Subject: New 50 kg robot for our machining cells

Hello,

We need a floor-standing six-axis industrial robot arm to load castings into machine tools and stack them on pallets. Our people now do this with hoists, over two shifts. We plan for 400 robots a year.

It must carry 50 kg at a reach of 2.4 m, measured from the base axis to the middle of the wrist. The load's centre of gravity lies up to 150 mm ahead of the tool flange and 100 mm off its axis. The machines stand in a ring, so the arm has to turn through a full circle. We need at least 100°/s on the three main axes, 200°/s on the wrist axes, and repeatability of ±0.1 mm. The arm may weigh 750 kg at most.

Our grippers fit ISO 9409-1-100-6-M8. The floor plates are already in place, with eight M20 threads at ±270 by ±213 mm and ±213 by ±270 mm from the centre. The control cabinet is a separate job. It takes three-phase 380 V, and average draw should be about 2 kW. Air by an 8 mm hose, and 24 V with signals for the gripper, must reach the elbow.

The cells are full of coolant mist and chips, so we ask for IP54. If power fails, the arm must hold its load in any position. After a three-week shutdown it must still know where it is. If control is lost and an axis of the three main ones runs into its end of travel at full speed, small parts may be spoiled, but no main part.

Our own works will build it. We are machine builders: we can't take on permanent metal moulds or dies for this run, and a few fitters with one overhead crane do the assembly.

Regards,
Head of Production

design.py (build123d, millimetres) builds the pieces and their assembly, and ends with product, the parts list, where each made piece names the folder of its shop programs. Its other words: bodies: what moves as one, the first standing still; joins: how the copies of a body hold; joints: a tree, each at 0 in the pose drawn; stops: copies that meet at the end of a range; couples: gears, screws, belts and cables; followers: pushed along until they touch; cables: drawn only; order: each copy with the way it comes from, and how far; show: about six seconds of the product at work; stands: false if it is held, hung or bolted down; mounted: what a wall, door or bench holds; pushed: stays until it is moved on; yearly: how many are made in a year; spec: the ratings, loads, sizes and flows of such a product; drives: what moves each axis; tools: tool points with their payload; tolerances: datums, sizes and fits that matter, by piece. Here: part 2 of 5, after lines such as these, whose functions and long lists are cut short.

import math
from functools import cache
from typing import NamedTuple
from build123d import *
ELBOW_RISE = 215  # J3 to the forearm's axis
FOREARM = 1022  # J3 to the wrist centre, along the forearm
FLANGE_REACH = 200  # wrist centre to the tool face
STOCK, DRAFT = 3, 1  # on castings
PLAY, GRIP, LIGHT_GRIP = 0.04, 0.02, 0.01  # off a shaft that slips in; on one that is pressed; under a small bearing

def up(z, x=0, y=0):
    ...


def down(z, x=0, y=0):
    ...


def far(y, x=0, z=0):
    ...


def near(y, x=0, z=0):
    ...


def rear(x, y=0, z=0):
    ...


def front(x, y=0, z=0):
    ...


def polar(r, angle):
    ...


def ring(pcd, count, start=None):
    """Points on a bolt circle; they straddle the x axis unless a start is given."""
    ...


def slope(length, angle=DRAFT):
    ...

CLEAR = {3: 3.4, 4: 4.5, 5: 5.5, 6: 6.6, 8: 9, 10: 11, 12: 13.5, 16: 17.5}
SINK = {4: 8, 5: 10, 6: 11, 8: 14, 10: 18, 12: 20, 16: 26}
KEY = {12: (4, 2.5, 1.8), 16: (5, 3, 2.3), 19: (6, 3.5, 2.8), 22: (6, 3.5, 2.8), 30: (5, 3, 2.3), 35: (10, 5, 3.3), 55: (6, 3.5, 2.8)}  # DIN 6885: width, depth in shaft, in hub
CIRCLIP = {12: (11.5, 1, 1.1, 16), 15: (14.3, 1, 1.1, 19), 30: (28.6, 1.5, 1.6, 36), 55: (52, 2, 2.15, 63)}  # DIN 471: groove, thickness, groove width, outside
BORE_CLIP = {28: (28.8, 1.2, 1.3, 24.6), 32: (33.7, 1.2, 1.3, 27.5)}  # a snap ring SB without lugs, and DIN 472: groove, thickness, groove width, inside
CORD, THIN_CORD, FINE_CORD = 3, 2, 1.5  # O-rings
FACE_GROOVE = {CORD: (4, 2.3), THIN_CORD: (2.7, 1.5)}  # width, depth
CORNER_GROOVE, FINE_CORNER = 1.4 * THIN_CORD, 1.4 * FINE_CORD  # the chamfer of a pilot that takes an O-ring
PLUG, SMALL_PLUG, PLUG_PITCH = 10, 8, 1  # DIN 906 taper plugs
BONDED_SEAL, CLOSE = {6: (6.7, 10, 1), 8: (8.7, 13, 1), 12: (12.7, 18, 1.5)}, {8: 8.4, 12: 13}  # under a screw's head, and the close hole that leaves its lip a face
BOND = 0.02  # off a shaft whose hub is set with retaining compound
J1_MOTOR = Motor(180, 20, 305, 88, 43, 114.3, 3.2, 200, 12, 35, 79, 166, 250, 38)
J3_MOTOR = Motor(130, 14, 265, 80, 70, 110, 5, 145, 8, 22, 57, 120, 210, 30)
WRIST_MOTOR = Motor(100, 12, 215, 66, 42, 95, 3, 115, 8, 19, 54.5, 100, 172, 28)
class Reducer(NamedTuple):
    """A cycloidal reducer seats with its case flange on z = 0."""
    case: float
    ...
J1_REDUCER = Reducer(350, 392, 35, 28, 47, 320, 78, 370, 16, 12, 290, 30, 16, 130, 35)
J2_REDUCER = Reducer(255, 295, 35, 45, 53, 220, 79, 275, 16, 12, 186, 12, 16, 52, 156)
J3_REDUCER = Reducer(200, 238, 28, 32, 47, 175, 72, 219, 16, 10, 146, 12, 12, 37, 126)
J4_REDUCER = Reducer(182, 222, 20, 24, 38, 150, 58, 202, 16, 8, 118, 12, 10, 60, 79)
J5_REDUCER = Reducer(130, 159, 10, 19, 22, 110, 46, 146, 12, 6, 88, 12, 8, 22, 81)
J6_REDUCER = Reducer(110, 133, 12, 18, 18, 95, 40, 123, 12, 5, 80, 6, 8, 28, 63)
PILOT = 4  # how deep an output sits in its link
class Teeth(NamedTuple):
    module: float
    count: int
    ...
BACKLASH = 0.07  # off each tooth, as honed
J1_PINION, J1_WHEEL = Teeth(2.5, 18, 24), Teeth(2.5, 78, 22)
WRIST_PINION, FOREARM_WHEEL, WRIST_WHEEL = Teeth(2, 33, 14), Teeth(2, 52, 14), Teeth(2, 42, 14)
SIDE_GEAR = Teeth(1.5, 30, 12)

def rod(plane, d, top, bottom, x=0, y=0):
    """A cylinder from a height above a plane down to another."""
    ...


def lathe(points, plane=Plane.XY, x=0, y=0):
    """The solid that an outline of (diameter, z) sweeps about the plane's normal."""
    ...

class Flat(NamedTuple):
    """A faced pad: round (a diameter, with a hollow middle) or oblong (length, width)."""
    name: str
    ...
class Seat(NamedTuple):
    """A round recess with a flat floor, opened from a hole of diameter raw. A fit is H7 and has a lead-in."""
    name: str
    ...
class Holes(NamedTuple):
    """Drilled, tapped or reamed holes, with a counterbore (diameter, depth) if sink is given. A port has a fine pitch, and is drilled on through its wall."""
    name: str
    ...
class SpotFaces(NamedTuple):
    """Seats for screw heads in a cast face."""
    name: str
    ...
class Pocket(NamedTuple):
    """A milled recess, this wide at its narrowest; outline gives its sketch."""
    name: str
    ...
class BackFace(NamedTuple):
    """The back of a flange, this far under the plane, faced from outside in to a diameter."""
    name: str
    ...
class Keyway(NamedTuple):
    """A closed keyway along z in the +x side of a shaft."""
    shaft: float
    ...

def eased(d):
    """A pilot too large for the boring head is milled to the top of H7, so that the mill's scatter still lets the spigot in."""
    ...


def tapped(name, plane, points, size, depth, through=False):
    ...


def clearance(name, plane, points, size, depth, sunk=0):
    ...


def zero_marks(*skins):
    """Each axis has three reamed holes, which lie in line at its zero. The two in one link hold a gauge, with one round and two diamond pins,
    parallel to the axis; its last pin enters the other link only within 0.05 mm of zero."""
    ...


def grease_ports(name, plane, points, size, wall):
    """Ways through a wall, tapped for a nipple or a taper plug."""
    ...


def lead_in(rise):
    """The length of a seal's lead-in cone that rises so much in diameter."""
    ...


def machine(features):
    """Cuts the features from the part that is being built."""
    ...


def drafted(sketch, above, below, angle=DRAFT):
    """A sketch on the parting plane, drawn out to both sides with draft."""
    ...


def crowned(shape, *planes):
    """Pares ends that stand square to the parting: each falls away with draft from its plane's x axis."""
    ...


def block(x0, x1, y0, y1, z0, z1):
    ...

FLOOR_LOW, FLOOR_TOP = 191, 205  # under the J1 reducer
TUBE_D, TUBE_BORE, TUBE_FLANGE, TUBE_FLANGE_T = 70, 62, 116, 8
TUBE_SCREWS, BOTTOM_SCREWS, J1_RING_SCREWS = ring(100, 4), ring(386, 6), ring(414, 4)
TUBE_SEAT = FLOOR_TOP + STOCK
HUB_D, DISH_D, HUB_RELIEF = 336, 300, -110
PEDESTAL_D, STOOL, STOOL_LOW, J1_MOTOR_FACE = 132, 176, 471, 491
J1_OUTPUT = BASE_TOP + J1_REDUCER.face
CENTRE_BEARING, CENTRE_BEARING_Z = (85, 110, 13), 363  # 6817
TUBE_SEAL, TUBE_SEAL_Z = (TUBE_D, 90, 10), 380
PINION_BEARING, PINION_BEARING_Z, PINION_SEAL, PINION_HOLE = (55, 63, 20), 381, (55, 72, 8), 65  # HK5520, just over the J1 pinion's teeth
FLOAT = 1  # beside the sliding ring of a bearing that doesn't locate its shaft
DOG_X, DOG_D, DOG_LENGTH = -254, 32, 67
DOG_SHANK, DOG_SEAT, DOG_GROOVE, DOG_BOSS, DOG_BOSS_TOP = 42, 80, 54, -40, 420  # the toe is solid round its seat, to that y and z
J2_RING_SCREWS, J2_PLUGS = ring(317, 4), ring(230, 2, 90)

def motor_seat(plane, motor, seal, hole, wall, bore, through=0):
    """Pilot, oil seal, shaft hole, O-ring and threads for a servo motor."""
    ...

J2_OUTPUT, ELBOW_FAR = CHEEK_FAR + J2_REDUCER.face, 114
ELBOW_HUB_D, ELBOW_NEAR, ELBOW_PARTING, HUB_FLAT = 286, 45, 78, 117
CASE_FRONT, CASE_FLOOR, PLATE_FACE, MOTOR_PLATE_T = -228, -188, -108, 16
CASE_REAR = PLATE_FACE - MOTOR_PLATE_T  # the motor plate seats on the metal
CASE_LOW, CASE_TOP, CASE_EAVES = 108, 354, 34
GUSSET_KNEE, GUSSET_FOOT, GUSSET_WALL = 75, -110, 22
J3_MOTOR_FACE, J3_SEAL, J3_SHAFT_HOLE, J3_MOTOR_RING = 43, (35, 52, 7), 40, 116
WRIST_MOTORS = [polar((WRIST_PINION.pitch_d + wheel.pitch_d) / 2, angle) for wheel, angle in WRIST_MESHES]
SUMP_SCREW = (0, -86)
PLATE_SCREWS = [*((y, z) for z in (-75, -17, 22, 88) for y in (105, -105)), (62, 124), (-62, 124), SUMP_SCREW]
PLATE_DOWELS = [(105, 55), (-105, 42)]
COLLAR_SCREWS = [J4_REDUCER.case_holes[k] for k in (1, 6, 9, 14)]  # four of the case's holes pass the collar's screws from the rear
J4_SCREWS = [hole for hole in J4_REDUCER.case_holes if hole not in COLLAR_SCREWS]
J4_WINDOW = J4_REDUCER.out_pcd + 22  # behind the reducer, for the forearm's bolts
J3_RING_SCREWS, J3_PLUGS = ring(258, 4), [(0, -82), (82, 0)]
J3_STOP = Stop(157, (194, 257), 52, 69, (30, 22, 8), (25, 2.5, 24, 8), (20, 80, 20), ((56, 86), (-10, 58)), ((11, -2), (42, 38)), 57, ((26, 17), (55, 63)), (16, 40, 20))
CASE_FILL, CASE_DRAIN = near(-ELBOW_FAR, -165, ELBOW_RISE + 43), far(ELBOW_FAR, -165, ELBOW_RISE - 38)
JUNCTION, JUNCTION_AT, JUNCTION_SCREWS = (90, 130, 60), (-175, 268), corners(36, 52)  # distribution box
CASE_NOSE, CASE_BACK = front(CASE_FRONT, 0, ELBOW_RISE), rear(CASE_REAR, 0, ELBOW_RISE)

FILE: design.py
def gear_room():
    """The room for the wrist's three gear pairs, seen from the rear."""
    (_, top), _, (y, z) = WRIST_MOTORS
    room_r = WRIST_PINION.tip_d / 2 + 3
    with BuildSketch() as room:
        side = [(y + room_r, z - room_r), (y + room_r, 82), (46, top + room_r)]
        Polygon(*side, *[(-a, b) for a, b in side[::-1]], align=None)
        fillet(room.vertices().group_by(Axis.Y)[0], 34)
        with Locations(SUMP_SCREW):
            Circle(13, mode=Mode.SUBTRACT)
        fillet([v for v in room.vertices() if v.Y > 0 or abs(v.X) < 20], 12)
    return room.sketch


@cache
def elbow_outside():
    radius, knee = ELBOW_HUB_D / 2, Vector(CASE_FRONT, GUSSET_KNEE)
    touch = Vector(polar(radius, math.degrees(math.atan2(knee.Y, knee.X) + math.acos(radius / knee.length))))
    flat = Vector(math.sqrt(radius ** 2 - HUB_FLAT ** 2), HUB_FLAT)
    inward = Vector(knee.Y - touch.Y, touch.X - knee.X).normalized() * GUSSET_WALL
    with BuildPart() as elbow:
        # hub and gusset
        with BuildSketch(mode=Mode.PRIVATE) as outline:
            with BuildLine():
                ThreePointArc(touch, (0, -radius), flat)
                Polyline(flat, (CASE_FRONT, HUB_FLAT), knee, touch)
            make_face()
            fillet([v for v in outline.vertices() if (Vector(v) - knee).length < 1 or (Vector(v) - flat).length < 1], 20)
        add(drafted(near(ELBOW_PARTING) * outline.sketch_local, ELBOW_PARTING + ELBOW_FAR - 1, ELBOW_FAR + STOCK - ELBOW_PARTING))
        with BuildSketch(rear(0)):
            Polygon((-ELBOW_FAR, CASE_LOW), (-ELBOW_FAR - 9, CASE_LOW), (-ELBOW_FAR - 9, -200), (ELBOW_NEAR, -200), (ELBOW_NEAR, GUSSET_FOOT), align=None)
        extrude(amount=300, both=True, mode=Mode.SUBTRACT)
        fillet([e for e in elbow.edges() if e.center().Y < ELBOW_NEAR + 1 and e.center().X < 0 and e.bounding_box().size.Y > 5 and e.bounding_box().size.Z > 5],
               9)
        with BuildSketch(mode=Mode.PRIVATE) as pocket:
            along, roof = (touch - knee).normalized(), CASE_LOW - GUSSET_WALL + 4
            top = knee + inward + along * ((roof - knee.Y - inward.Y) / along.Y)
            Polygon(touch + inward + along * 120, (200, -200), (200, 200), (CASE_REAR + 1, 200), (CASE_REAR + 1, roof), top, align=None)
            fillet(pocket.vertices().sort_by(Axis.X)[0], 26)
        add(Solid.extrude_taper((near(ELBOW_NEAR) * pocket.sketch_local).face(), Vector(0, -170, 0), -DRAFT), mode=Mode.SUBTRACT)
        with BuildSketch(near(ELBOW_NEAR + 1)):
            RectangleRounded(J3_MOTOR.flange + 6, J3_MOTOR.flange + 6, 14)
        extrude(amount=ELBOW_NEAR + 1 - J3_MOTOR_FACE + STOCK, taper=3)
        # gear case, with rounded eaves
        sections = []
        for y in (-ELBOW_FAR, ELBOW_PARTING, ELBOW_FAR + STOCK):
            lean = slope(abs(y - ELBOW_PARTING), 1.1 * DRAFT)
            x0, x1, z0, z1 = CASE_FRONT - 5.5 + lean, CASE_REAR + 5.5 - lean, CASE_LOW - 3 + lean, CASE_TOP + 1 - lean
            sections.append(Wire.make_polygon([(x0, y, z0), (x1, y, z0), (x1, y, z1), (x0, y, z1)]))
        case = Solid.make_loft(sections, ruled=True)
        add(case.fillet(CASE_EAVES, [e for e in case.edges() if e.center().Z > CASE_TOP - 5 and abs(e.center().Y) > ELBOW_FAR - 1]))
    return elbow.part


@cache
def elbow_cores():
    with BuildPart() as gears:
        extrude(rear(CASE_FLOOR, 0, ELBOW_RISE) * gear_room(), amount=CASE_REAR - CASE_FLOOR + 30)
        add(lathe([(0, 30), (J4_REDUCER.case - 6, 30), (J4_REDUCER.case - 8, -J4_REDUCER.back + 1), (J4_WINDOW, -J4_REDUCER.back + 1),
                   (J4_WINDOW, -50), (0, -50)], CASE_NOSE))
    wall = ELBOW_FAR - J3_MOTOR_FACE - 26
    with BuildPart() as hub:
        with BuildSketch(near(ELBOW_FAR - J3_REDUCER.back - 4)) as knee:  # the knee is cored out from the reducer's room
            Polygon((CASE_FRONT + 18, HUB_FLAT), (CASE_FRONT + 18, GUSSET_KNEE + 4), (-102, -66), (-64, -52), (-64, HUB_FLAT - 22),
                    (CASE_REAR - 12, HUB_FLAT - 18), (CASE_REAR - 24, HUB_FLAT), align=None)
            fillet(knee.vertices(), 8)
        extrude(amount=19)
        fillet(hub.edges().filter_by(Plane.XZ), 5)
        add(lathe([(0, 30), (J3_REDUCER.case - 6, 30), (J3_REDUCER.case - 9, -wall + 5), (J3_REDUCER.case - 19, -wall), (J3_SHAFT_HOLE - 6, -wall),
                   (J3_SHAFT_HOLE - 6, -wall - 50), (0, -wall - 50)], far(ELBOW_FAR)))
    return [gears.part, hub.part]


ELBOW_CUTS = [
    Flat("far face", far(ELBOW_FAR, (CASE_FRONT + ELBOW_HUB_D / 2) / 2, (CASE_TOP - ELBOW_HUB_D / 2) / 2),
         (ELBOW_HUB_D / 2 - CASE_FRONT + 14, CASE_TOP + ELBOW_HUB_D / 2 + 6)),
    Seat("J3 reducer pilot", far(ELBOW_FAR), eased(J3_REDUCER.case), J3_REDUCER.back + 2, J3_REDUCER.case - 10, True, CORNER_GROOVE),
    tapped("J3 reducer screws", far(ELBOW_FAR), J3_REDUCER.case_holes, 10, 25),
    tapped("seal ring screws", far(ELBOW_FAR), J3_RING_SCREWS, 6, 14),
    *J3_STOP.holes(far(ELBOW_FAR)),
    tapped("distribution box screws", far(ELBOW_FAR, *JUNCTION_AT), JUNCTION_SCREWS, 5, 11),
    grease_ports("drain plug", CASE_DRAIN, [(0, 0)], PLUG, 18),
    Seat("J3 motor face", near(J3_MOTOR_FACE - STOCK), J3_MOTOR.flange + 54, STOCK, J3_SHAFT_HOLE - 8),
    *motor_seat(near(J3_MOTOR_FACE), J3_MOTOR, J3_SEAL, J3_SHAFT_HOLE, 28, J3_MOTOR_RING),
    grease_ports("grease plugs", near(ELBOW_NEAR), J3_PLUGS, PLUG, 25),
    grease_ports("fill plug", CASE_FILL, [(0, 0)], PLUG, 18),
    Flat("J4 reducer face", front(CASE_FRONT, 0, (CASE_TOP + CASE_LOW - 20) / 2), (2 * ELBOW_FAR + 4, CASE_TOP - CASE_LOW + 24), stock=6),
    Seat("J4 reducer pilot", CASE_NOSE, eased(J4_REDUCER.case), J4_REDUCER.back + 2, J4_WINDOW - 2, True, CORNER_GROOVE),
    tapped("J4 reducer screws", CASE_NOSE, J4_SCREWS, 8, 21),
    Holes("collar screws", CASE_NOSE, COLLAR_SCREWS, CLEAR[6], CASE_FLOOR - CASE_FRONT, through=True),
    Flat("motor plate face", rear(CASE_REAR, 0, (CASE_TOP + HUB_FLAT + 3) / 2), (2 * ELBOW_FAR + 4, CASE_TOP - HUB_FLAT + 1), stock=6),
    tapped("motor plate screws", CASE_BACK, PLATE_SCREWS, 6, 15),
    Holes("motor plate dowels", CASE_BACK, PLATE_DOWELS, 6, 11, "ream"),
    SpotFaces("collar screw seats", rear(CASE_FLOOR, 0, ELBOW_RISE), COLLAR_SCREWS, SINK[6], 7),
]
ELBOW_MARKS = zero_marks(*(rear(ELBOW_HUB_D / 2, y) for y in (ELBOW_NEAR + 10, ELBOW_FAR - 10)), *(up(CASE_TOP - 0.5, x) for x in (CASE_FRONT + 10, CASE_REAR - 10)))


def make_elbow_housing():
    with BuildPart() as elbow:
        add(elbow_outside())
        add(elbow_cores(), mode=Mode.SUBTRACT)
        machine(ELBOW_CUTS + ELBOW_MARKS)
    return elbow.part


# ================================================================ wrist housing, about the wrist centre, +x toward the elbow
BARREL_D, BARREL_FLARE, BARREL_NEAR, BARREL_FAR = 100, 124, -44, 58
NECK_D, WRIST_COLLAR_D, WRIST_JOINT = 86, 130, 160
NECK_BEARING, NECK_BEARING_X = (30, 62, 16), 52  # 6206
NECK_SUPPORT, NECK_SHIM = (50, 62, 3), (50, 62, 1)  # DIN 988: a support ring before that bearing, and a shim behind its sleeve
NECK_SHOULDER = NECK_BEARING_X - NECK_SUPPORT[2]
MITRE_ROOM, TRUNNION_SPIGOT = 62, 32
J5_OUTPUT = 52
WRIST_PCD = 112
WRIST_SCREWS, WRIST_DOWEL, TRUNNION_SCREWS = ring(WRIST_PCD, 8), (WRIST_PCD / 2, 0), ring(40, 6)


@cache
def wrist_housing_outside():
    with BuildPart() as housing:
        barrel = lathe([(0, BARREL_NEAR - 4), (BARREL_D - 12, BARREL_NEAR - 4), (BARREL_D, BARREL_NEAR + 4), (BARREL_D, 22),
                        (BARREL_D + 8, 34), (BARREL_FLARE - 4, 42), (BARREL_FLARE, 46),
                        (BARREL_FLARE, BARREL_FAR + 4), (0, BARREL_FAR + 4)], far(0))
        add(crowned(barrel, near(BARREL_NEAR - STOCK), far(BARREL_FAR + STOCK)))
        with BuildSketch() as neck:
            Polygon((0, 0), (WRIST_JOINT + 4, 0), (WRIST_JOINT + 4, WRIST_COLLAR_D / 2), (141, WRIST_COLLAR_D / 2),
                    (128, NECK_D / 2 + 2), (100, NECK_D / 2), (0, NECK_D / 2), align=None)
            fillet([v for v in neck.vertices() if 110 < v.X < 150], 6)
        add(crowned(revolve(axis=Axis.X, mode=Mode.PRIVATE), rear(WRIST_JOINT + STOCK)))
    return housing.part


@cache
def wrist_housing_core():
    with BuildPart() as core:
        add(lathe([(0, 2), (MITRE_ROOM - 6, 2), (MITRE_ROOM + 3, 12), (MITRE_ROOM + 3, NECK_BEARING_X - 10), (MITRE_ROOM - 6, NECK_BEARING_X - 6),
                   (MITRE_ROOM - 6, WRIST_JOINT + 30), (0, WRIST_JOINT + 30)], rear(0)))
        add(rod(far(0), MITRE_ROOM - 5, BARREL_FAR + 30, -MITRE_ROOM / 2 - 1))
    return core.part


WRIST_HOUSING_CUTS = [
    Flat("reducer side", far(BARREL_FAR), BARREL_FLARE + 2, MITRE_ROOM - 8),
    Seat("reducer pilot", far(BARREL_FAR), J5_REDUCER.output, BARREL_FAR - J5_OUTPUT, MITRE_ROOM - 6, True, 0.5),
    Seat("mitre room", far(J5_OUTPUT), MITRE_ROOM + 1, J5_OUTPUT + MITRE_ROOM / 2 + 0.5, MITRE_ROOM - 6),
    Seat("trunnion pilot", far(-MITRE_ROOM / 2 - 0.5), TRUNNION_SPIGOT, -BARREL_NEAR - MITRE_ROOM / 2 + 1, 0, True),
    tapped("reducer screws", far(J5_OUTPUT), J5_REDUCER.out_holes, 8, 17.5),
    Flat("trunnion side", near(BARREL_NEAR), BARREL_D + 2),
    tapped("trunnion screws", near(BARREL_NEAR), TRUNNION_SCREWS, 4, -BARREL_NEAR - MITRE_ROOM / 2, True),
    Flat("forearm face", rear(WRIST_JOINT), WRIST_COLLAR_D + 2, MITRE_ROOM - 8),
    Seat("bearing seat", rear(WRIST_JOINT), NECK_BEARING[1], WRIST_JOINT - NECK_SHOULDER, MITRE_ROOM - 6, True, CORNER_GROOVE),
    Seat("mitre passage", rear(NECK_SHOULDER + 1), MITRE_ROOM - 2, 6, MITRE_ROOM - 6),
    tapped("forearm screws", rear(WRIST_JOINT), WRIST_SCREWS, 8, 15),
    Holes("forearm dowels", rear(WRIST_JOINT), [WRIST_DOWEL], 6, 11, "ream"),
]
J5_OUTLET = down(-BARREL_D / 2)  # grease goes in at the reducer's cap, and leaves the mitres' room here
WRIST_HOUSING_HOLES = [grease_ports("grease plug", J5_OUTLET, [(0, 0)], SMALL_PLUG, (BARREL_D - MITRE_ROOM) / 2),
                       *zero_marks(*(down(-BARREL_D / 2, 0, y) for y in (BARREL_NEAR + 12, 16)))]


def make_wrist_housing():
    with BuildPart() as housing:
        add(wrist_housing_outside())
        add(wrist_housing_core(), mode=Mode.SUBTRACT)
        machine(WRIST_HOUSING_CUTS + WRIST_HOUSING_HOLES)
    return housing.part


# ================================================================ wrist body, +x toward the tool
BELL_D, BELL_START, BELL_END, J6_SEAT = 148, 108, 160, 140
EAR_R, EAR_KNEE, EAR_END, EAR_END_HALF, EAR_INNER, EAR_FACE, EAR_BOSS, EAR_BOSS_FACE = 58, 92, 124, 42, -72, -96, 94, -48
DISC_EAR_D, DISC_EAR_INNER, J5_SEAT, BRIDGE_TOP, DISC_BOSS, DISC_BOSS_FACE = 160, 70, 88, 97, 144, 60
J5_SEAL, SEAL_LIP = (110, 130, 12), 3  # a lip of the casting backs each seal of the fork
SIDE_FLOOR, SIDE_STEP = -78, SIDE_GEAR.pitch_d  # the side gears' room, and their spacing
SECOND_SHAFT = 2 * SIDE_STEP
EAR_BEARING, EAR_BEARING_Y, EAR_SEAL = (50, 65, 7), -58, (50, 62, 7)  # 6810
SLEEVE_D, SLEEVE_COLLAR, SLEEVE_COLLAR_T, SLEEVE_PCD, J6_MITRE_ROOM = 38, 52, 3, 45, 41
SLEEVE_SCREWS = ring(SLEEVE_PCD, 4)
COVER_SCREWS = [(-44, 21), (-44, -21), (38, 46), (38, -46), (108, 33), (108, -33)]
IDLER_SHANK, IDLER_SPIGOT, IDLER_BOSS_FACE = 12, 6, EAR_BOSS_FACE - 2


def ear_outline():
    """The near ear, and the blue cover on it."""
    with BuildSketch() as ear:
        with BuildLine():
            ThreePointArc((0, EAR_R), (-EAR_R, 0), (0, -EAR_R))
            Polyline((0, -EAR_R), (EAR_KNEE, -EAR_R), (EAR_END, -EAR_END_HALF), (EAR_END, EAR_END_HALF), (EAR_KNEE, EAR_R), (0, EAR_R))
        make_face()
        fillet(ear.vertices().group_by(Axis.X)[1], 30)
        fillet(ear.vertices().group_by(Axis.X)[-1], 6)
    return ear.sketch


def side_room():
    with BuildSketch() as room:
        Circle(EAR_BEARING[1] / 2 + 3)
        with Locations((SIDE_STEP, 0)):
            SlotCenterToCenter(SECOND_SHAFT, SIDE_GEAR.tip_d + 5)
        fillet([v for v in room.vertices() if 0 < v.X < SIDE_STEP], 10)
    return room.sketch


def fork_web(y0, y1, tip):
    """What joins an ear to the bell, pared so that it clears the neck at either end of the bend."""
    with BuildSketch(far(y0), mode=Mode.PRIVATE) as web:
        Polygon((tip, -12), (96, -50), (EAR_END - 3, -42), (EAR_END - 2, 0), (EAR_END - 3, 42), (96, 50), (tip, 12), (tip - 0.3, 0), align=None)
        fillet([v for v in web.vertices() if abs(v.Y) > 1], 8)
    return Solid.extrude((far(y0) * web.sketch_local).face(), (0, y1 - y0, 0))


@cache
def wrist_body_outside():
    with BuildPart() as body:
        with BuildSketch() as bell:
            Polygon((68, 0), (BELL_END + 4, 0), (BELL_END + 4, BELL_D / 2), (BELL_START, BELL_D / 2), (69, 17), align=None)
            fillet([v for v in bell.vertices() if v.X == BELL_START], 10)
        add(crowned(revolve(axis=Axis.X, mode=Mode.PRIVATE), rear(BELL_END + STOCK)))
        ear = extrude(near(EAR_INNER + 1) * ear_outline(), amount=EAR_INNER - EAR_FACE + 5, mode=Mode.PRIVATE)
        add(crowned(ear, far(EAR_INNER), near(EAR_FACE - STOCK), rear(EAR_END - 0.01)))
        add(crowned(lathe([(0, 1), (EAR_BOSS - 8, 1), (EAR_BOSS, -4), (EAR_BOSS + 4, -26), (0, -26)], far(EAR_BOSS_FACE)), far(EAR_BOSS_FACE)))
        add(crowned(lathe([(0, 1), (18, 1), (26, -23), (0, -23)], far(IDLER_BOSS_FACE), SIDE_STEP), far(IDLER_BOSS_FACE)))
        add(fork_web(EAR_INNER - 2, 6, 64.5))
        add(crowned(lathe([(0, 1), (DISC_BOSS - 6, 1), (DISC_BOSS, -3), (DISC_BOSS, -15), (0, -15)], near(DISC_BOSS_FACE)), near(DISC_BOSS_FACE)))
        disc = lathe([(0, DISC_EAR_INNER - 1), (DISC_EAR_D - 8, DISC_EAR_INNER - 1), (DISC_EAR_D, DISC_EAR_INNER + 4),
                      (DISC_EAR_D, J5_SEAT + 4), (0, J5_SEAT + 4)], far(0))
        add(crowned(disc, near(DISC_EAR_INNER), far(J5_SEAT + STOCK)))
        # the bridge from the far ear to the bell
        sections = []
        for x, y0, y1, half in ((20, DISC_EAR_INNER - 1, J5_SEAT + 2, 76),
                                (75, DISC_EAR_INNER - 1, BRIDGE_TOP, 63), (112, 40, 84, 50), (142, 30, 68, 28)):
            lean = slope(half, 1.5 * DRAFT)
            with BuildSketch(mode=Mode.PRIVATE) as section:
                Polygon((y0, 0), (y0 + lean, -half), (y1 - lean, -half), (y1, 0), (y1 - lean, half), (y0 + lean, half), align=None)
                fillet([v for v in section.vertices() if abs(v.Y) > 1], 8)
            sections.append((rear(x) * section.sketch).face().outer_wire())
        add(Solid.make_loft(sections, ruled=True))
        add(fork_web(5, DISC_EAR_INNER + 4, 70))
    return body.part


@cache
def wrist_body_cores():
    return [rod(far(0), J5_REDUCER.case - 14, BRIDGE_TOP + 30, DISC_BOSS_FACE - 20),
            lathe([(0, 30), (J6_REDUCER.flange - 5, 30), (J6_REDUCER.flange - 6, J6_SEAT - BELL_END + 3), (J6_REDUCER.case - 6, J6_SEAT - BELL_END + 3),
                   (J6_REDUCER.case - 8, J6_SEAT - BELL_END - J6_REDUCER.back + 1), (0, J6_SEAT - BELL_END - J6_REDUCER.back + 1)], rear(BELL_END))]


WRIST_BODY_CUTS = [
    Seat("J5 reducer face", far(BRIDGE_TOP + 1), DISC_EAR_D + 2, BRIDGE_TOP + 1 - J5_SEAT, J5_REDUCER.case - 16),
    Seat("J5 reducer pilot", far(J5_SEAT), eased(J5_REDUCER.case), J5_SEAT - DISC_BOSS_FACE - SEAL_LIP, J5_REDUCER.case - 16, True, FINE_CORNER),
    Seat("J5 seal lip", far(DISC_BOSS_FACE + SEAL_LIP), J5_REDUCER.case - 8, SEAL_LIP + 1, J5_REDUCER.case - 16),
    tapped("J5 reducer screws", far(J5_SEAT), J5_REDUCER.case_holes, 6, 11),
    Flat("cover face", near(EAR_FACE, (EAR_END - EAR_R) / 2), (EAR_END + EAR_R + 4, 2 * EAR_R + 4)),
    Pocket("side gear room", near(EAR_FACE), side_room, SIDE_FLOOR - EAR_FACE, SIDE_GEAR.tip_d + 5),
    Seat("ear bearing seat", near(SIDE_FLOOR), EAR_BEARING[1] - GRIP, EAR_BEARING_Y - SIDE_FLOOR, 0, True, 1),
    Seat("ear seal seat", near(EAR_BEARING_Y), EAR_SEAL[1], EAR_BOSS_FACE - SEAL_LIP - EAR_BEARING_Y + 0.5, 0, True),
    Seat("ear seal lip", near(EAR_BOSS_FACE - SEAL_LIP), EAR_SEAL[1] - 8, SEAL_LIP + 1),
    Seat("sleeve collar", near(SIDE_FLOOR, SECOND_SHAFT), SLEEVE_COLLAR + 0.5, SLEEVE_COLLAR_T),
    Seat("sleeve bore", near(SIDE_FLOOR + SLEEVE_COLLAR_T, SECOND_SHAFT), SLEEVE_D, -SIDE_FLOOR - SLEEVE_COLLAR_T - 2, 0, True, 0.5),
    tapped("sleeve screws", near(SIDE_FLOOR + SLEEVE_COLLAR_T, SECOND_SHAFT), SLEEVE_SCREWS, 3, 8.5),
    Holes("idler pin", near(SIDE_FLOOR), [(SIDE_STEP, 0)], IDLER_SHANK, IDLER_SPIGOT + 1, "ream"),
    tapped("idler screw", near(SIDE_FLOOR), [(SIDE_STEP, 0)], 6, 20),
    tapped("cover screws", near(EAR_FACE), COVER_SCREWS, 4, 10),
    Flat("J6 cap face", rear(BELL_END), BELL_D + 2, J6_REDUCER.flange - 8),
    Seat("J6 flange recess", rear(BELL_END), J6_REDUCER.flange + 1, BELL_END - J6_SEAT, J6_REDUCER.case - 8),
    Seat("J6 reducer pilot", rear(J6_SEAT), eased(J6_REDUCER.case), J6_REDUCER.back + 1, 0, True, FINE_CORNER),
    Seat("mitre room", rear(J6_SEAT - J6_REDUCER.back - 1), J6_MITRE_ROOM, J6_SEAT - J6_REDUCER.back - 1 - SECOND_SHAFT - 4),
    tapped("J6 reducer screws", rear(J6_SEAT), J6_REDUCER.case_holes, 5, 12),
]
# The side gears' room has an inlet and an outlet. J6 is greased at its mitres, and the old grease leaves by the middle of the flange
SIDE_PORTS = [up(EAR_R, 12, (SIDE_FLOOR + EAR_FACE) / 2), down(-EAR_R, 70, (SIDE_FLOOR + EAR_FACE) / 2)]
J6_INLET = up(BELL_D / 2, BELL_START + 8)
WRIST_BODY_HOLES = [*(grease_ports("grease plug", port, [(0, 0)], SMALL_PLUG, EAR_R - SIDE_GEAR.tip_d / 2 - 2) for port in SIDE_PORTS),
                    grease_ports("grease plug", J6_INLET, [(0, 0)], SMALL_PLUG, (BELL_D - J6_MITRE_ROOM) / 2 + 1),
                    *zero_marks(up(EAR_BOSS / 2 + 0.5, 0, EAR_BOSS_FACE - 10), *(down(-BELL_D / 2, x) for x in (BELL_START + 6, J6_SEAT - 5)))]


def make_wrist_body():
    with BuildPart() as body:
        add(wrist_body_outside())
        add(wrist_body_cores(), mode=Mode.SUBTRACT)
        machine(WRIST_BODY_CUTS + WRIST_BODY_HOLES)
    return body.part


# ================================================================ forearm, from its rear face forward along z
FOREARM_START = -CASE_FRONT + J4_REDUCER.face - PILOT
FOREARM_LENGTH = FOREARM - WRIST_JOINT - FOREARM_START
ROOT_D, ROOT_LENGTH, TUBE_ROOT_D, TUBE_TIP_D, TIP_FLANGE, FOREARM_WALL = 170, 50, 116, 92, 18, 10
FOREARM_MOUTH, SLEEVE_PILOT = 56, 8
BEND_TUBE_SEAL = (35, 62, 7)  # keeps the grease of J4 and the gear case out of the forearm
HOSE_PADS = near(-61, 0, 210), near(-58, 0, 345)  # on top of the tube, for a user's hose clips


@cache
def forearm_outside():
    neck = FOREARM_LENGTH - TIP_FLANGE
    with BuildPart() as forearm:
        with BuildSketch(Plane.XZ) as outline:
            Polygon((0, -5), (ROOT_D / 2, -5), (ROOT_D / 2, ROOT_LENGTH), (TUBE_ROOT_D / 2, ROOT_LENGTH + 3),
                    (TUBE_TIP_D / 2, neck - 3.5), (WRIST_COLLAR_D / 2 - 2.5, neck - 1.5), (WRIST_COLLAR_D / 2, neck + 1),
                    (WRIST_COLLAR_D / 2, FOREARM_LENGTH + 5), (0, FOREARM_LENGTH + 5), align=None)
            fillet([v for v in outline.vertices() if abs(v.Y - ROOT_LENGTH - 3) < 0.1], 14)
            fillet([v for v in outline.vertices() if abs(v.Y - ROOT_LENGTH) < 0.1], 5)
            fillet([v for v in outline.vertices() if abs(v.Y - neck + 3.5) < 0.1], 3)
        add(crowned(revolve(axis=Axis.Z, mode=Mode.PRIVATE), down(-STOCK - 1), up(FOREARM_LENGTH + STOCK + 1)))
        add([lathe([(0, 0), (18, 0), (26, -12), (0, -12)], pad) for pad in HOSE_PADS])
    return forearm.part


@cache
def forearm_core():
    root, tip, neck = TUBE_ROOT_D - 2 * FOREARM_WALL, TUBE_TIP_D - 2 * FOREARM_WALL, FOREARM_LENGTH - TIP_FLANGE
    return lathe([(0, -40), (FOREARM_MOUTH, -40), (FOREARM_MOUTH, 16), (FOREARM_MOUTH + 12, 22), (FOREARM_MOUTH + 12, 34), (root, 56), (tip, neck - 14), (FOREARM_MOUTH, neck),
                  (FOREARM_MOUTH, FOREARM_LENGTH + 40), (0, FOREARM_LENGTH + 40)])


FOREARM_CUTS = [
    Flat("rear face", down(0), ROOT_D + 2, FOREARM_MOUTH - 2),
    Seat("reducer pilot", down(0), eased(J4_REDUCER.output), PILOT, FOREARM_MOUTH - 2, True, 0.5),
    Seat("tube seal seat", down(PILOT), BEND_TUBE_SEAL[1], BEND_TUBE_SEAL[2] + 1, FOREARM_MOUTH - 2, True, 1),
    tapped("reducer screws", down(PILOT), J4_REDUCER.out_holes, 10, 24),
    Flat("wrist face", up(FOREARM_LENGTH), WRIST_COLLAR_D + 2, FOREARM_MOUTH - 2),
    Seat("sleeve pilot", up(FOREARM_LENGTH), NECK_BEARING[1], SLEEVE_PILOT + NECK_SHIM[2], FOREARM_MOUTH - 2, True, 0.5),
    clearance("wrist screws", up(FOREARM_LENGTH), WRIST_SCREWS, 8, TIP_FLANGE + 2),
    BackFace("screw seats", up(FOREARM_LENGTH), WRIST_COLLAR_D, 98, TIP_FLANGE),
    Holes("wrist dowels", up(FOREARM_LENGTH), [WRIST_DOWEL], 6.03, TIP_FLANGE + 2, "ream", True),
]
FOREARM_HOLES = [*zero_marks(near(-ROOT_D / 2, 0, ROOT_LENGTH / 4)), *(tapped("hose clip", pad, [(0, 0)], 5, 8) for pad in HOSE_PADS)]


def make_forearm():
    with BuildPart() as forearm:
        add(forearm_outside())
        add(forearm_core(), mode=Mode.SUBTRACT)
        machine(FOREARM_CUTS + FOREARM_HOLES)
    return forearm.part


# ================================================================ turned pieces, all about z
def steps(start, *lands):
    """An outline of (diameter, z) from lands given as (diameter, where it ends)."""
    ends = [start, *(z for _, z in lands)]
    return [point for (d, z), begin in zip(lands, ends) for point in ((d, begin), (d, z))]


class Turned(NamedTuple):
    """Outside and inside from the low end up, grooves as (diameter, from, to), and the chamfer of its edges."""
    outside: list
    inside: list = ()
    grooves: list = ()
    edge: float = 0.5

    def outline(self):
        """The half section, counter-clockwise, with its outer corners chamfered."""
        inside = self.inside or [(0, self.outside[0][1]), (0, self.outside[-1][1])]
        points, result = [Vector(d / 2, z) for d, z in [*self.outside, *inside[::-1]]], []
        for before, here, after in zip(points[-1:] + points, points, points[1:] + points[:1]):
            a, b = here - before, after - here
            size = round(min(self.edge, 0.4 * a.length, 0.4 * b.length), 1)
            square = a.normalized().cross(b.normalized()).Z > 0.99
            result += [here - a.normalized() * size, here + b.normalized() * size] if square and here.X > 0 and min(a.length, b.length) > 0.55 and size >= 0.2 else [here]
        return [(round(2 * p.X, 3), round(p.Y, 3)) for p in result]

    def land(self, groove):
        """The diameter that a groove is cut into."""
        middle = (groove[1] + groove[2]) / 2
        lands = [a[0] for side in (self.outside, self.inside) for a, b in zip(side, side[1:]) if a[1] < middle < b[1] and a[0]]
        return max(lands) if groove[0] > sum(lands) / len(lands) or len(lands) == 1 else min(lands)


def turn(shape):
    """Revolves a turned outline into the part that is being built, and cuts its grooves."""
    add(lathe(shape.outline()))
    for d, low, high in shape.grooves:
        land = shape.land((d, low, high))
        past = land + math.copysign(1, land - d)
        add(lathe([(d, low), (past, low), (past, high), (d, high)]), mode=Mode.SUBTRACT)


def turned_piece(shape, features=()):
    with BuildPart() as piece:
        turn(shape)
        if features:
            machine(features)
    return piece.part


def chamfered(side, size):
    """An inside whose mouth takes an O-ring."""
    (d, z), *rest = side
    return [(d + 2 * size, z), (d, z + size), *rest]


def clip_groove(shaft, z, way=1):
    """The groove of a circlip that bears at z on what lies behind it."""
    return (CIRCLIP[shaft][0], *sorted((z, z + way * CIRCLIP[shaft][2])))


class SealRing(NamedTuple):
    """Sits on a reducer's case flange with an O-ring, covers its screws and carries the lip seal on its output.
    Where the link has no face all round the flange, the ring sits on the case's nose, and seals there."""
    reducer: Reducer
    d: float
    height: float
    seal: tuple
    screws: list
    on_nose: bool = False

    @property
    def inside(self):
        unit = self.reducer
        lands = [(unit.flange + 1, unit.thick + unit.case_bolt + 1), (unit.case, unit.ahead + 1)] if self.on_nose else [(unit.flange, unit.ahead + 1)]
        return chamfered(steps(0, *lands, (self.seal[1] - 10, self.height - self.seal[2]), (self.seal[1], self.height)), 1 if self.on_nose else CORNER_GROOVE)

    @property
    def nose_ring(self):
        """The height of the O-ring on the nose."""
        return self.reducer.ahead - 3.5

    @property
    def shape(self):
        width, depth = FACE_GROOVE[THIN_CORD]
        grooves = [(self.reducer.case + 2 * depth, self.nose_ring - width / 2, self.nose_ring + width / 2)] * self.on_nose
        return Turned(steps(0, (self.d, self.height)), self.inside, grooves, 1.5)

    @property
    def cuts(self):
        return [clearance("screws", up(self.height), self.screws, 6, self.height, self.height - RING_GRIP)]


RING_GRIP = 59
J1_RING = SealRing(J1_REDUCER, 434, 71, (320, 360, 20), J1_RING_SCREWS)
J2_RING = SealRing(J2_REDUCER, HUB_D, 72, (220, 250, 15), J2_RING_SCREWS)
J3_RING = SealRing(J3_REDUCER, 276, 66, (175, 200, 15), J3_RING_SCREWS, on_nose=True)
# The collar sits on the J4 case's nose and covers its screws; the case's flange shows between it and the housing.
J4_SEAL, COLLAR_D, COLLAR_LENGTH = (J4_REDUCER.output, 170, 12), 220, 33
COLLAR = Turned(steps(0, (COLLAR_D, COLLAR_LENGTH)),
                chamfered(steps(0, (J4_REDUCER.case, J4_REDUCER.ahead - J4_REDUCER.thick + 1), (J4_SEAL[1] - 10, COLLAR_LENGTH - J4_SEAL[2]), (J4_SEAL[1], COLLAR_LENGTH)),
                          CORNER_GROOVE), edge=1.5)
COLLAR_CUTS = [tapped("screws", down(0), COLLAR_SCREWS, 6, 14)]


def make_base_seal_ring():
    return turned_piece(J1_RING.shape, J1_RING.cuts)


def make_shoulder_seal_ring():
    return turned_piece(J2_RING.shape, J2_RING.cuts)


def make_elbow_seal_ring():
    return turned_piece(J3_RING.shape, J3_RING.cuts)


def make_forearm_collar():
    return turned_piece(COLLAR, COLLAR_CUTS)


TUBE_TOP = TUBE_SEAL_Z + TUBE_SEAL[2] + 1 - TUBE_SEAT
TUBE_TIP = TUBE_D - 4.2  # a cone opens the turret's seal as it comes down

CABLE_TUBE = Turned([*steps(FLOOR_LOW - TUBE_SEAT, (TUBE_D - PLAY, 0), (TUBE_FLANGE, TUBE_FLANGE_T), (TUBE_D, TUBE_TOP - lead_in(TUBE_D - TUBE_TIP))), (TUBE_TIP, TUBE_TOP)],
                    steps(FLOOR_LOW - TUBE_SEAT, (TUBE_BORE, TUBE_TOP)))
CABLE_TUBE_CUTS = [clearance("screws", down(0), TUBE_SCREWS, 6, TUBE_FLANGE_T)]


def make_cable_tube():
    return turned_piece(CABLE_TUBE, CABLE_TUBE_CUTS)


# The liner is pressed in up to its rim, and ends below the tube in a flared mouth, so that the harness touches no iron
LINER_BORE, LINER_LOW, LINER_RIM = 55, FLOOR_LOW - TUBE_SEAT - 10, 2.5
CABLE_LINER = Turned([*steps(LINER_LOW, (TUBE_BORE - 0.2, TUBE_TOP - 25)), *steps(TUBE_TOP - 20, (TUBE_BORE + 0.1, TUBE_TOP), (TUBE_D - 5, TUBE_TOP + LINER_RIM))],
                     [(LINER_BORE + 4, LINER_LOW), (LINER_BORE + 1.2, LINER_LOW + 3), *steps(LINER_LOW + 8, (LINER_BORE, TUBE_TOP + LINER_RIM))])


def make_cable_liner():
    return turned_piece(CABLE_LINER)


# The dog is the weak part of J1's stop. A crash at full speed, 2 kJ with the rotor, bends its mild steel pin by 40 degrees at 40 to 75 kN, and it is changed;
# its long seat in the turret and the cheeks on the base stay under their yield. The drive's rated torque leaves it straight.
STOP_DOG = Turned([*steps(-DOG_SEAT, (DOG_SHANK - PLAY, 0)), *steps((DOG_SHANK - DOG_D) / 2, (DOG_D, DOG_LENGTH))],
                  grooves=[(DOG_SHANK - 4, -DOG_GROOVE - 5, -DOG_GROOVE + 5)], edge=1)


def make_stop_dog():
    return turned_piece(STOP_DOG)


# The J5 reducer's flange lies flush between the ear and the cap.
J5_CAP_Y, J5_CAP_T, J5_CAP_RIM, J5_CAP_ROOM, J5_CAP_DOME = J5_SEAT + J5_REDUCER.thick, 32, 14, J5_REDUCER.back + 5, 133
J5_SPIGOT, J5_BACK_D = 8, J5_REDUCER.output + 10  # the reducer's case behind its flange
J5_CAP = Turned([*steps(0, (J5_REDUCER.flange, J5_CAP_RIM), (J5_CAP_DOME, J5_CAP_T - 5)), (J5_CAP_DOME - 10, J5_CAP_T)],
                chamfered(steps(0, (J5_REDUCER.case, J5_SPIGOT + 1), (J5_BACK_D + 2, J5_CAP_ROOM), (0, J5_CAP_T)), FINE_CORNER), edge=1)
J5_CAP_CUTS = [grease_ports("grease plug", up(J5_CAP_T), [(0, 0)], SMALL_PLUG, J5_CAP_T - J5_CAP_ROOM),
               clearance("screws", up(J5_CAP_RIM), J5_REDUCER.case_holes, 6, J5_CAP_RIM, 3)]


def make_bend_reducer_cap():
    return turned_piece(J5_CAP, J5_CAP_CUTS)


J6_CAP_X, J6_CAP_T, J6_CAP_D, J6_SEAL = J6_SEAT + J6_REDUCER.thick, 20, 140, (95, 110, 9)
J6_CAP = Turned(steps(0, (J6_REDUCER.flange + 0.8, BELL_END - J6_CAP_X + 0.5), (J6_CAP_D, J6_CAP_T)),
                chamfered(steps(0, (J6_SEAL[1], J6_CAP_T - 3), (J6_REDUCER.output + 5, J6_CAP_T)), FINE_CORNER), edge=1)
J6_CAP_CUTS = [clearance("screws", up(J6_CAP_T), J6_REDUCER.case_holes, 5, J6_CAP_T, 6)]


def make_flange_reducer_cap():
    return turned_piece(J6_CAP, J6_CAP_CUTS)


# The tool face is ISO 9409-1-100-6-M8.
TOOL_D, TOOL_T, TOOL_PCD, TOOL_RECESS, TOOL_BORE, TOOL_PIN, TOOL_SINK = 125, 26, 100, 63, 35, 8, 9
J6_BOLTS = ring(J6_REDUCER.out_pcd, J6_REDUCER.out_count, 15)
TOOL_FLANGE = Turned(steps(0, (TOOL_D, TOOL_T)), steps(0, (J6_REDUCER.output, J6_SEAT + J6_REDUCER.face - FLANGE_REACH + TOOL_T),
                                                       (TOOL_BORE, TOOL_T - 6), (TOOL_RECESS, TOOL_T)), edge=1)
TOOL_FLANGE_CUTS = [
    clearance("reducer screws", up(TOOL_T), J6_BOLTS, 8, TOOL_T - 6, TOOL_SINK),
    tapped("tool threads", up(TOOL_T), ring(TOOL_PCD, 6), 8, 13),
    Holes("tool pin", up(TOOL_T), [(TOOL_PCD / 2, 0)], TOOL_PIN, 10, "ream"),
]
TOOL_MARKS = zero_marks(near(-TOOL_D / 2, 0, 6))


def make_tool_flange():
    return turned_piece(TOOL_FLANGE, TOOL_FLANGE_CUTS + TOOL_MARKS)


# ---------------------------------------------------------------- wrist shafts and their carriers
SMALL_BEARING, CROSS_BEARING, STEADY_BEARING = (15, 24, 5), (15, 28, 7), (15, 21, 4)  # 6802, 6902, 6702
TUBE_BEARING, IDLER_BEARING = (30, 42, 7), (15, 32, 9)  # 6806, 6002
NECK_SEAL, ROLL_SEAL = (35, 52, 7), (15, 21, 3)  # keep the grease of J5 out of the forearm and out of the tube
BEND_TUBE_D, BEND_TUBE_BORE, ROLL_SHAFT_D = 35, 20, 16
SHIM, BEND_SHIM = (12, 18, 1), (16, 22, 1)  # DIN 988; the one behind each mitre is chosen at assembly, to set its cone distance
WAVE_SPRING = (19.6, 23.6, 1.6)  # as fitted; it draws the roll shaft back on to its front bearings, the way that its teeth push it
JOURNAL, TUBE_JOURNAL = SMALL_BEARING[0] + LIGHT_GRIP, TUBE_BEARING[0] + LIGHT_GRIP
GEAR_PLANES = -182, -160, -141  # the front faces of the J4, J5 and J6 gears
GEAR_HUB_D, GEAR_HUB = 22, 8  # of the roll gear and the side gears
TUBE_BEARING_X, TRACK_D, TRACK_TIP = -170, BEND_TUBE_D - 0.1, 32  # the tube is ground from end to end, and both its seals come on over a cone at the rear
ROLL_BACK, ROLL_TIP, BEND_TIP = 29, 14, 30  # from a mitre's apex: its back, and the tips of the shafts
ROLL_GEAR_END = GEAR_PLANES[2] + WRIST_WHEEL.width + GEAR_HUB
BEND_TUBE_LENGTH = FOREARM - BEND_TIP + GEAR_PLANES[2] - SHIM[2]
ROLL_SHAFT_LENGTH = FOREARM - ROLL_TIP + ROLL_GEAR_END + 3
STEADY_SEAT, STEADY_IN = 120, 116  # from either end of the tube: how far its bore is ground, and the inner face of a steady bearing
on_tube = lambda x: FOREARM - BEND_TIP + x
on_shaft = lambda x: FOREARM - ROLL_TIP + x
BEND_TUBE = Turned(
    [*steps(0, (TUBE_JOURNAL, NECK_BEARING_X + NECK_BEARING[2] - BEND_TIP), (TRACK_D, on_tube(TUBE_BEARING_X) - lead_in(TRACK_D - TRACK_TIP))),
     (TRACK_TIP, on_tube(TUBE_BEARING_X)), *steps(on_tube(TUBE_BEARING_X), (TUBE_JOURNAL, BEND_TUBE_LENGTH))],
    steps(0, (SMALL_BEARING[1], 2 * SMALL_BEARING[2]), (STEADY_BEARING[1], STEADY_SEAT), (BEND_TUBE_BORE, BEND_TUBE_LENGTH - STEADY_SEAT),
          (STEADY_BEARING[1], BEND_TUBE_LENGTH - SMALL_BEARING[2] - WAVE_SPRING[2]), (SMALL_BEARING[1], BEND_TUBE_LENGTH)),
    [clip_groove(30, on_tube(GEAR_PLANES[1] + WRIST_WHEEL.width))])
# At J6's peak, 12 N m, a gear's key bears 96 MPa. The small mitres are too short for that: their bond carries 25 N m, and key and set screw back it.
TUBE_KEY, MITRE_KEY, GEAR_KEY = 10, 12, 18
BEND_TUBE_KEYS = [Keyway(30, 16.5, TUBE_KEY), Keyway(30, on_tube(GEAR_PLANES[1] + 4), TUBE_KEY)]
MITRE_SEAT, MITRE_KEYWAY = (12 - BOND, ROLL_BACK + SHIM[2] - ROLL_TIP), Keyway(12, 8, MITRE_KEY)
ROLL_BEARING_X = GEAR_PLANES[2] - SHIM[2] - SMALL_BEARING[2]
# Two sealed bearings, pressed up to shoulders, steady the roll shaft; their outer rings float. It whirls at 6,400 rpm, and runs at 3,700.
STEADY_SHOULDERS = [z + BEND_TIP - ROLL_TIP for z in (STEADY_IN, BEND_TUBE_LENGTH - STEADY_IN)]
ROLL_JOURNALS = MITRE_SEAT[1] + 2 * SMALL_BEARING[2], on_shaft(ROLL_BEARING_X - 2)  # where the front one ends and the rear one starts
SLIDE_D = STEADY_BEARING[0]  # ground to g6, so that those bearings slide along to their seats
ROLL_SEAL_X = ROLL_TIP + ROLL_JOURNALS[0] + 1 + ROLL_SEAL[2]  # its back; a split sleeve presses it into the tube while the shaft still stands 50 forward
ROLL_SHAFT = Turned(
    steps(0, MITRE_SEAT, (JOURNAL, ROLL_JOURNALS[0]), (SLIDE_D, STEADY_SHOULDERS[0] - 2 * STEADY_BEARING[2]), (JOURNAL, STEADY_SHOULDERS[0]),
          (ROLL_SHAFT_D, STEADY_SHOULDERS[1]), (JOURNAL, STEADY_SHOULDERS[1] + 2 * STEADY_BEARING[2]), (SLIDE_D, ROLL_JOURNALS[1]),
          (JOURNAL, on_shaft(GEAR_PLANES[2] - SHIM[2])), (12, ROLL_SHAFT_LENGTH)),
    grooves=[clip_groove(12, on_shaft(ROLL_GEAR_END))])
ROLL_SHAFT_KEYS = [MITRE_KEYWAY, Keyway(12, on_shaft((GEAR_PLANES[2] + ROLL_GEAR_END) / 2), GEAR_KEY)]


def make_bend_tube():
    return turned_piece(BEND_TUBE, BEND_TUBE_KEYS)


def make_roll_shaft():
    return turned_piece(ROLL_SHAFT, ROLL_SHAFT_KEYS)


CROSS_BEARINGS, SIDE_GEAR_Y = (34, 41, 56, 63), 81  # two pairs, from the wrist's middle toward the cover
CROSS_CLIP = CROSS_BEARINGS[-1] + CROSS_BEARING[2]
CROSS_SHAFT = Turned(
    steps(0, MITRE_SEAT, *[(d, y - ROLL_TIP) for d, y in ((JOURNAL, CROSS_BEARINGS[1] + CROSS_BEARING[2]), (18, CROSS_BEARINGS[2]),
                                                          (JOURNAL, SIDE_GEAR_Y - GEAR_HUB), (12, SIDE_GEAR_Y + SIDE_GEAR.width + 2.5))]),
    grooves=[clip_groove(12, SIDE_GEAR_Y + SIDE_GEAR.width - ROLL_TIP)])
CROSS_SHAFT_KEYS = [MITRE_KEYWAY, Keyway(12, SIDE_GEAR_Y + (SIDE_GEAR.width - GEAR_HUB) / 2 - ROLL_TIP, GEAR_KEY)]


BEARING_GAP = CROSS_BEARINGS[2] - CROSS_BEARINGS[1] - CROSS_BEARING[2]  # between the pairs
BEARING_SPACER = Turned(steps(0, (CROSS_BEARING[1] - 0.1, BEARING_GAP)), steps(0, (CROSS_BEARING[1] - 3, BEARING_GAP)), edge=0.2)


def make_bearing_spacer():
    return turned_piece(BEARING_SPACER)


def make_cross_shaft():
    return turned_piece(CROSS_SHAFT, CROSS_SHAFT_KEYS)


def cartridge(zero, outside):
    """A carrier for a cross shaft's bearings; z = 0 lies this far from the wrist's middle."""
    outside = [(d, y - zero) for d, y in outside]
    inside = steps(outside[0][1], (CROSS_BEARING[1] - 3, CROSS_BEARINGS[0] - zero), (CROSS_BEARING[1], outside[-1][1]))
    groove, _, width, _ = BORE_CLIP[CROSS_BEARING[1]]
    return Turned(outside, inside, [(groove, CROSS_CLIP - zero, CROSS_CLIP - zero + width)])


TRUNNION_END, TRUNNION_SINK, TRUNNION_TIP = 77, 5, EAR_SEAL[0] - 3.6  # a cone opens the ear's seal
TRUNNION = cartridge(-BARREL_NEAR, [*steps(31.5, (TRUNNION_SPIGOT - PLAY, -BARREL_NEAR)), (TRUNNION_TIP, -BARREL_NEAR),
                                    *steps(lead_in(EAR_SEAL[0] - TRUNNION_TIP) - BARREL_NEAR, (EAR_BEARING[0] - LIGHT_GRIP, -EAR_BEARING_Y + EAR_BEARING[2] + FLOAT),
                                           (EAR_BEARING[0] + 4, TRUNNION_END))])
TRUNNION_CUTS = [clearance("screws", up(TRUNNION_END + BARREL_NEAR), TRUNNION_SCREWS, 4, TRUNNION_END + BARREL_NEAR, TRUNNION_SINK)]
# The second cartridge slips in, so that its bearings keep their play. Four screws hold its flange, and two threads in that draw it out.
SLEEVE_SEAT = -SIDE_FLOOR - SLEEVE_COLLAR_T
BEARING_SLEEVE = cartridge(SLEEVE_SEAT, steps(31.5, (SLEEVE_D - PLAY, SLEEVE_SEAT), (SLEEVE_COLLAR, -SIDE_FLOOR)))
BEARING_SLEEVE_CUTS = [clearance("screws", up(SLEEVE_COLLAR_T), SLEEVE_SCREWS, 3, SLEEVE_COLLAR_T),
                       tapped("jack threads", up(SLEEVE_COLLAR_T), ring(SLEEVE_PCD, 2), 3, SLEEVE_COLLAR_T, True)]
NECK_SLEEVE_X = NECK_BEARING_X + NECK_BEARING[2]
NECK_SLEEVE_LENGTH, NECK_SEAL_SEAT = WRIST_JOINT + SLEEVE_PILOT - NECK_SLEEVE_X, NECK_SEAL[2] + 3
NECK_SLEEVE = Turned(steps(0, (NECK_BEARING[1] - PLAY, NECK_SLEEVE_LENGTH)),
                     chamfered(steps(0, (NECK_SEAL[1], NECK_SEAL_SEAT), (NECK_SEAL[1] - 6, NECK_SEAL_SEAT + 4), (54, NECK_SLEEVE_LENGTH)), 1))
# The idler's bearing takes 430 N at J6's rated torque, and lasts 9,700 h so at full speed. A screw clamps the pin's collar on the wall with more than twice what the peak asks.
IDLER_SEAT, IDLER_SINK = SIDE_FLOOR + SIDE_GEAR_Y + (SIDE_GEAR.width - IDLER_BEARING[2]) / 2, 4.5
IDLER_END = IDLER_SEAT + IDLER_BEARING[2] + 3
IDLER_PIN = Turned(steps(-IDLER_SPIGOT, (IDLER_SHANK - GRIP, 0), (IDLER_BEARING[0] + 4, IDLER_SEAT), (IDLER_BEARING[0] - LIGHT_GRIP, IDLER_END)),
                   grooves=[clip_groove(IDLER_BEARING[0], IDLER_SEAT + IDLER_BEARING[2])], edge=0.3)
IDLER_PIN_CUTS = [clearance("screw hole", up(IDLER_END), [(0, 0)], 6, IDLER_END + IDLER_SPIGOT, IDLER_SINK)]


def make_trunnion():
    return turned_piece(TRUNNION, TRUNNION_CUTS)


def make_bearing_sleeve():
    return turned_piece(BEARING_SLEEVE, BEARING_SLEEVE_CUTS)


def make_neck_sleeve():
    return turned_piece(NECK_SLEEVE)


def make_idler_pin():
    return turned_piece(IDLER_PIN, IDLER_PIN_CUTS)


# ================================================================ spur gears
# After hardening, a gear shop hones the flanks to ISO 1328 grade 6, true to the ground bore. The hob leaves the stock; the routes end before that step
def flank(teeth, pressure=20):
    """One side of a hobbed tooth from root to tip, as (radius, angle from the tooth's middle): the root fillet, then the involute."""
    m, r, alpha = teeth.module, teeth.pitch_d / 2, math.radians(pressure)
    involute = lambda a: math.tan(a) - a
    half = lambda radius: (math.pi * m / 2 - BACKLASH) / (2 * r) + involute(alpha) - involute(math.acos(r * math.cos(alpha) / radius))
    corner = 0.3 * m
    deep = 1.25 * m - corner
    across = (math.pi * m / 2 - BACKLASH) / 2 + deep * math.tan(alpha) + corner / math.cos(alpha)
    root = []
    for k in range(6):
        normal = math.pi / 2 - k * (math.pi / 2 - alpha) / 5
        x, y = -deep / math.tan(normal) - corner * math.cos(normal), r - deep - corner * math.sin(normal)
        root.append((math.hypot(x, y), math.atan2(x, y) + (across + deep / math.tan(normal)) / r))
    low = max(root[-1][0], r * math.cos(alpha))
    return root + [(radius, half(radius)) for radius in (low + (r + 1.1 * m - low) * k / 5 for k in range(1, 6))]


@cache
def tooth_gaps(teeth):
    """What the hob takes from a blank, leaving a tooth on +x."""
    side, pitch, edges = flank(teeth), 2 * math.pi / teeth.count, []
    at = lambda radius, angle: Vector(radius * math.cos(angle), radius * math.sin(angle))
    for k in range(teeth.count):
        rise, fall = [at(r, k * pitch - a) for r, a in side], [at(r, k * pitch + a) for r, a in side[::-1]]
        edges += [Edge.make_spline(rise), Edge.make_three_point_arc(rise[-1], at(side[-1][0], k * pitch), fall[0]), Edge.make_spline(fall),
                  Edge.make_line(fall[-1], at(side[0][0], (k + 1) * pitch - side[0][1]))]
    return Face(Wire.make_circle(teeth.tip_d / 2 + 2), [Wire(edges)])


class Gear(NamedTuple):
    """A turned blank, its teeth from z = low, and a keyway (bore, from, to) on +x."""
    blank: Turned
    teeth: Teeth
    low: float
    keyway: tuple = None
    cuts: list = ()


def gear_piece(gear):
    with BuildPart() as piece:
        turn(gear.blank)
        extrude(up(gear.low - 0.5) * tooth_gaps(gear.teeth), amount=gear.teeth.width + 1, dir=(0, 0, 1), mode=Mode.SUBTRACT)
        if gear.keyway:
            bore, low, high = gear.keyway
            add(block(0, bore / 2 + KEY[bore][2], -KEY[bore][0] / 2, KEY[bore][0] / 2, low, high), mode=Mode.SUBTRACT)
        if gear.cuts:
            machine(gear.cuts)
    return piece.part


def mesh(angle, wheel, pinion, turned=0):
    """How a pinion is turned that lies at this angle from its wheel."""
    return angle + 180 + 180 / pinion.count + (angle - turned) * wheel.count / pinion.count


J1_GEAR_Z, J1_INPUT_TOP = J1_OUTPUT + 1, J1_OUTPUT + 4
CENTRE_SCREWS, CENTRE_SINK, CENTRE_BORE = ring(112, 8), 7, 76
CENTRE_GEAR = Gear(Turned(
    steps(0, (J1_WHEEL.tip_d, J1_WHEEL.width), (CENTRE_BEARING[0] + 7, CENTRE_BEARING_Z - J1_GEAR_Z),
          (CENTRE_BEARING[0] + GRIP, CENTRE_BEARING_Z + CENTRE_BEARING[2] - J1_GEAR_Z)),
    steps(0, (J1_REDUCER.bore, J1_INPUT_TOP - J1_GEAR_Z), (CENTRE_BORE, CENTRE_BEARING_Z + CENTRE_BEARING[2] - J1_GEAR_Z))),
    J1_WHEEL, 0, cuts=[clearance("screws", up(J1_WHEEL.width), CENTRE_SCREWS, 6, J1_WHEEL.width - 3, CENTRE_SINK)])
J1_PINION_FLOOR, J1_PINION_LENGTH = J1_MOTOR_FACE - J1_MOTOR.shaft_length - J1_GEAR_Z, J1_MOTOR_FACE - 7 - J1_GEAR_Z
J1_PINION_SINK = 14.5  # for the end screw and the bonded seal that keeps the grease out of the keyway
SWIVEL_PINION = Gear(Turned(
    [*steps(0, (J1_PINION.tip_d, PINION_BEARING_Z - J1_GEAR_Z - 5)),  # the teeth pass clear through the seal and the needles, which a cone leads on to their track
     *steps(PINION_BEARING_Z - J1_GEAR_Z + 1, (PINION_BEARING[0], J1_PINION_LENGTH))],
    steps(0, (0, J1_PINION_FLOOR), (J1_MOTOR.shaft, J1_PINION_LENGTH)),
    [(38, J1_PINION.width, J1_PINION.width + 20), (42, J1_PINION_FLOOR + 18, J1_PINION_FLOOR + 24)]),  # run-outs of the hob and the broach
    J1_PINION, 0, (J1_MOTOR.shaft, J1_PINION_FLOOR + 21, J1_PINION_LENGTH),
    [Holes("shaft screw", down(0), [(0, 0)], CLOSE[12], J1_PINION_FLOOR, through=True, sink=(SINK[12], J1_PINION_SINK))])


def make_centre_gear():
    return gear_piece(CENTRE_GEAR)


def make_swivel_pinion():
    return gear_piece(SWIVEL_PINION)


def wrist_wheel(teeth, bore, hub_d=0, hub=0):
    return Gear(Turned(steps(-hub, *([(hub_d, 0)] if hub else []), (teeth.tip_d, teeth.width)), steps(-hub, (bore, teeth.width))),
                teeth, 0, (bore, -hub, teeth.width))


FOREARM_GEAR, ROLL_GEAR, SIDE_WHEEL = wrist_wheel(FOREARM_WHEEL, 55), *(wrist_wheel(teeth, 12, GEAR_HUB_D, GEAR_HUB) for teeth in (WRIST_WHEEL, SIDE_GEAR))
BEND_GEAR = wrist_wheel(WRIST_WHEEL, 30, 34, GEAR_PLANES[1] - TUBE_BEARING_X - TUBE_BEARING[2])
WASHER_D = 27
PINION_X, PINION_HUB, PINION_SINK = -124, 32, 11  # where the pinions seat on their motors' shoulders
PINION_LENGTH, LONG_PINION_LENGTH = 39, PINION_X - GEAR_PLANES[0]
PINION_TEETH = PINION_X - GEAR_PLANES[2] - WRIST_PINION.width  # one piece, turned end for end, serves J5 and J6
SHORT_PINION = Gear(Turned(
    steps(0, (PINION_HUB, PINION_TEETH), (WRIST_PINION.tip_d, PINION_TEETH + WRIST_PINION.width), (PINION_HUB, PINION_LENGTH)),
    steps(0, (WRIST_MOTOR.shaft, PINION_LENGTH))),
    WRIST_PINION, PINION_TEETH, (WRIST_MOTOR.shaft, 0, PINION_LENGTH))
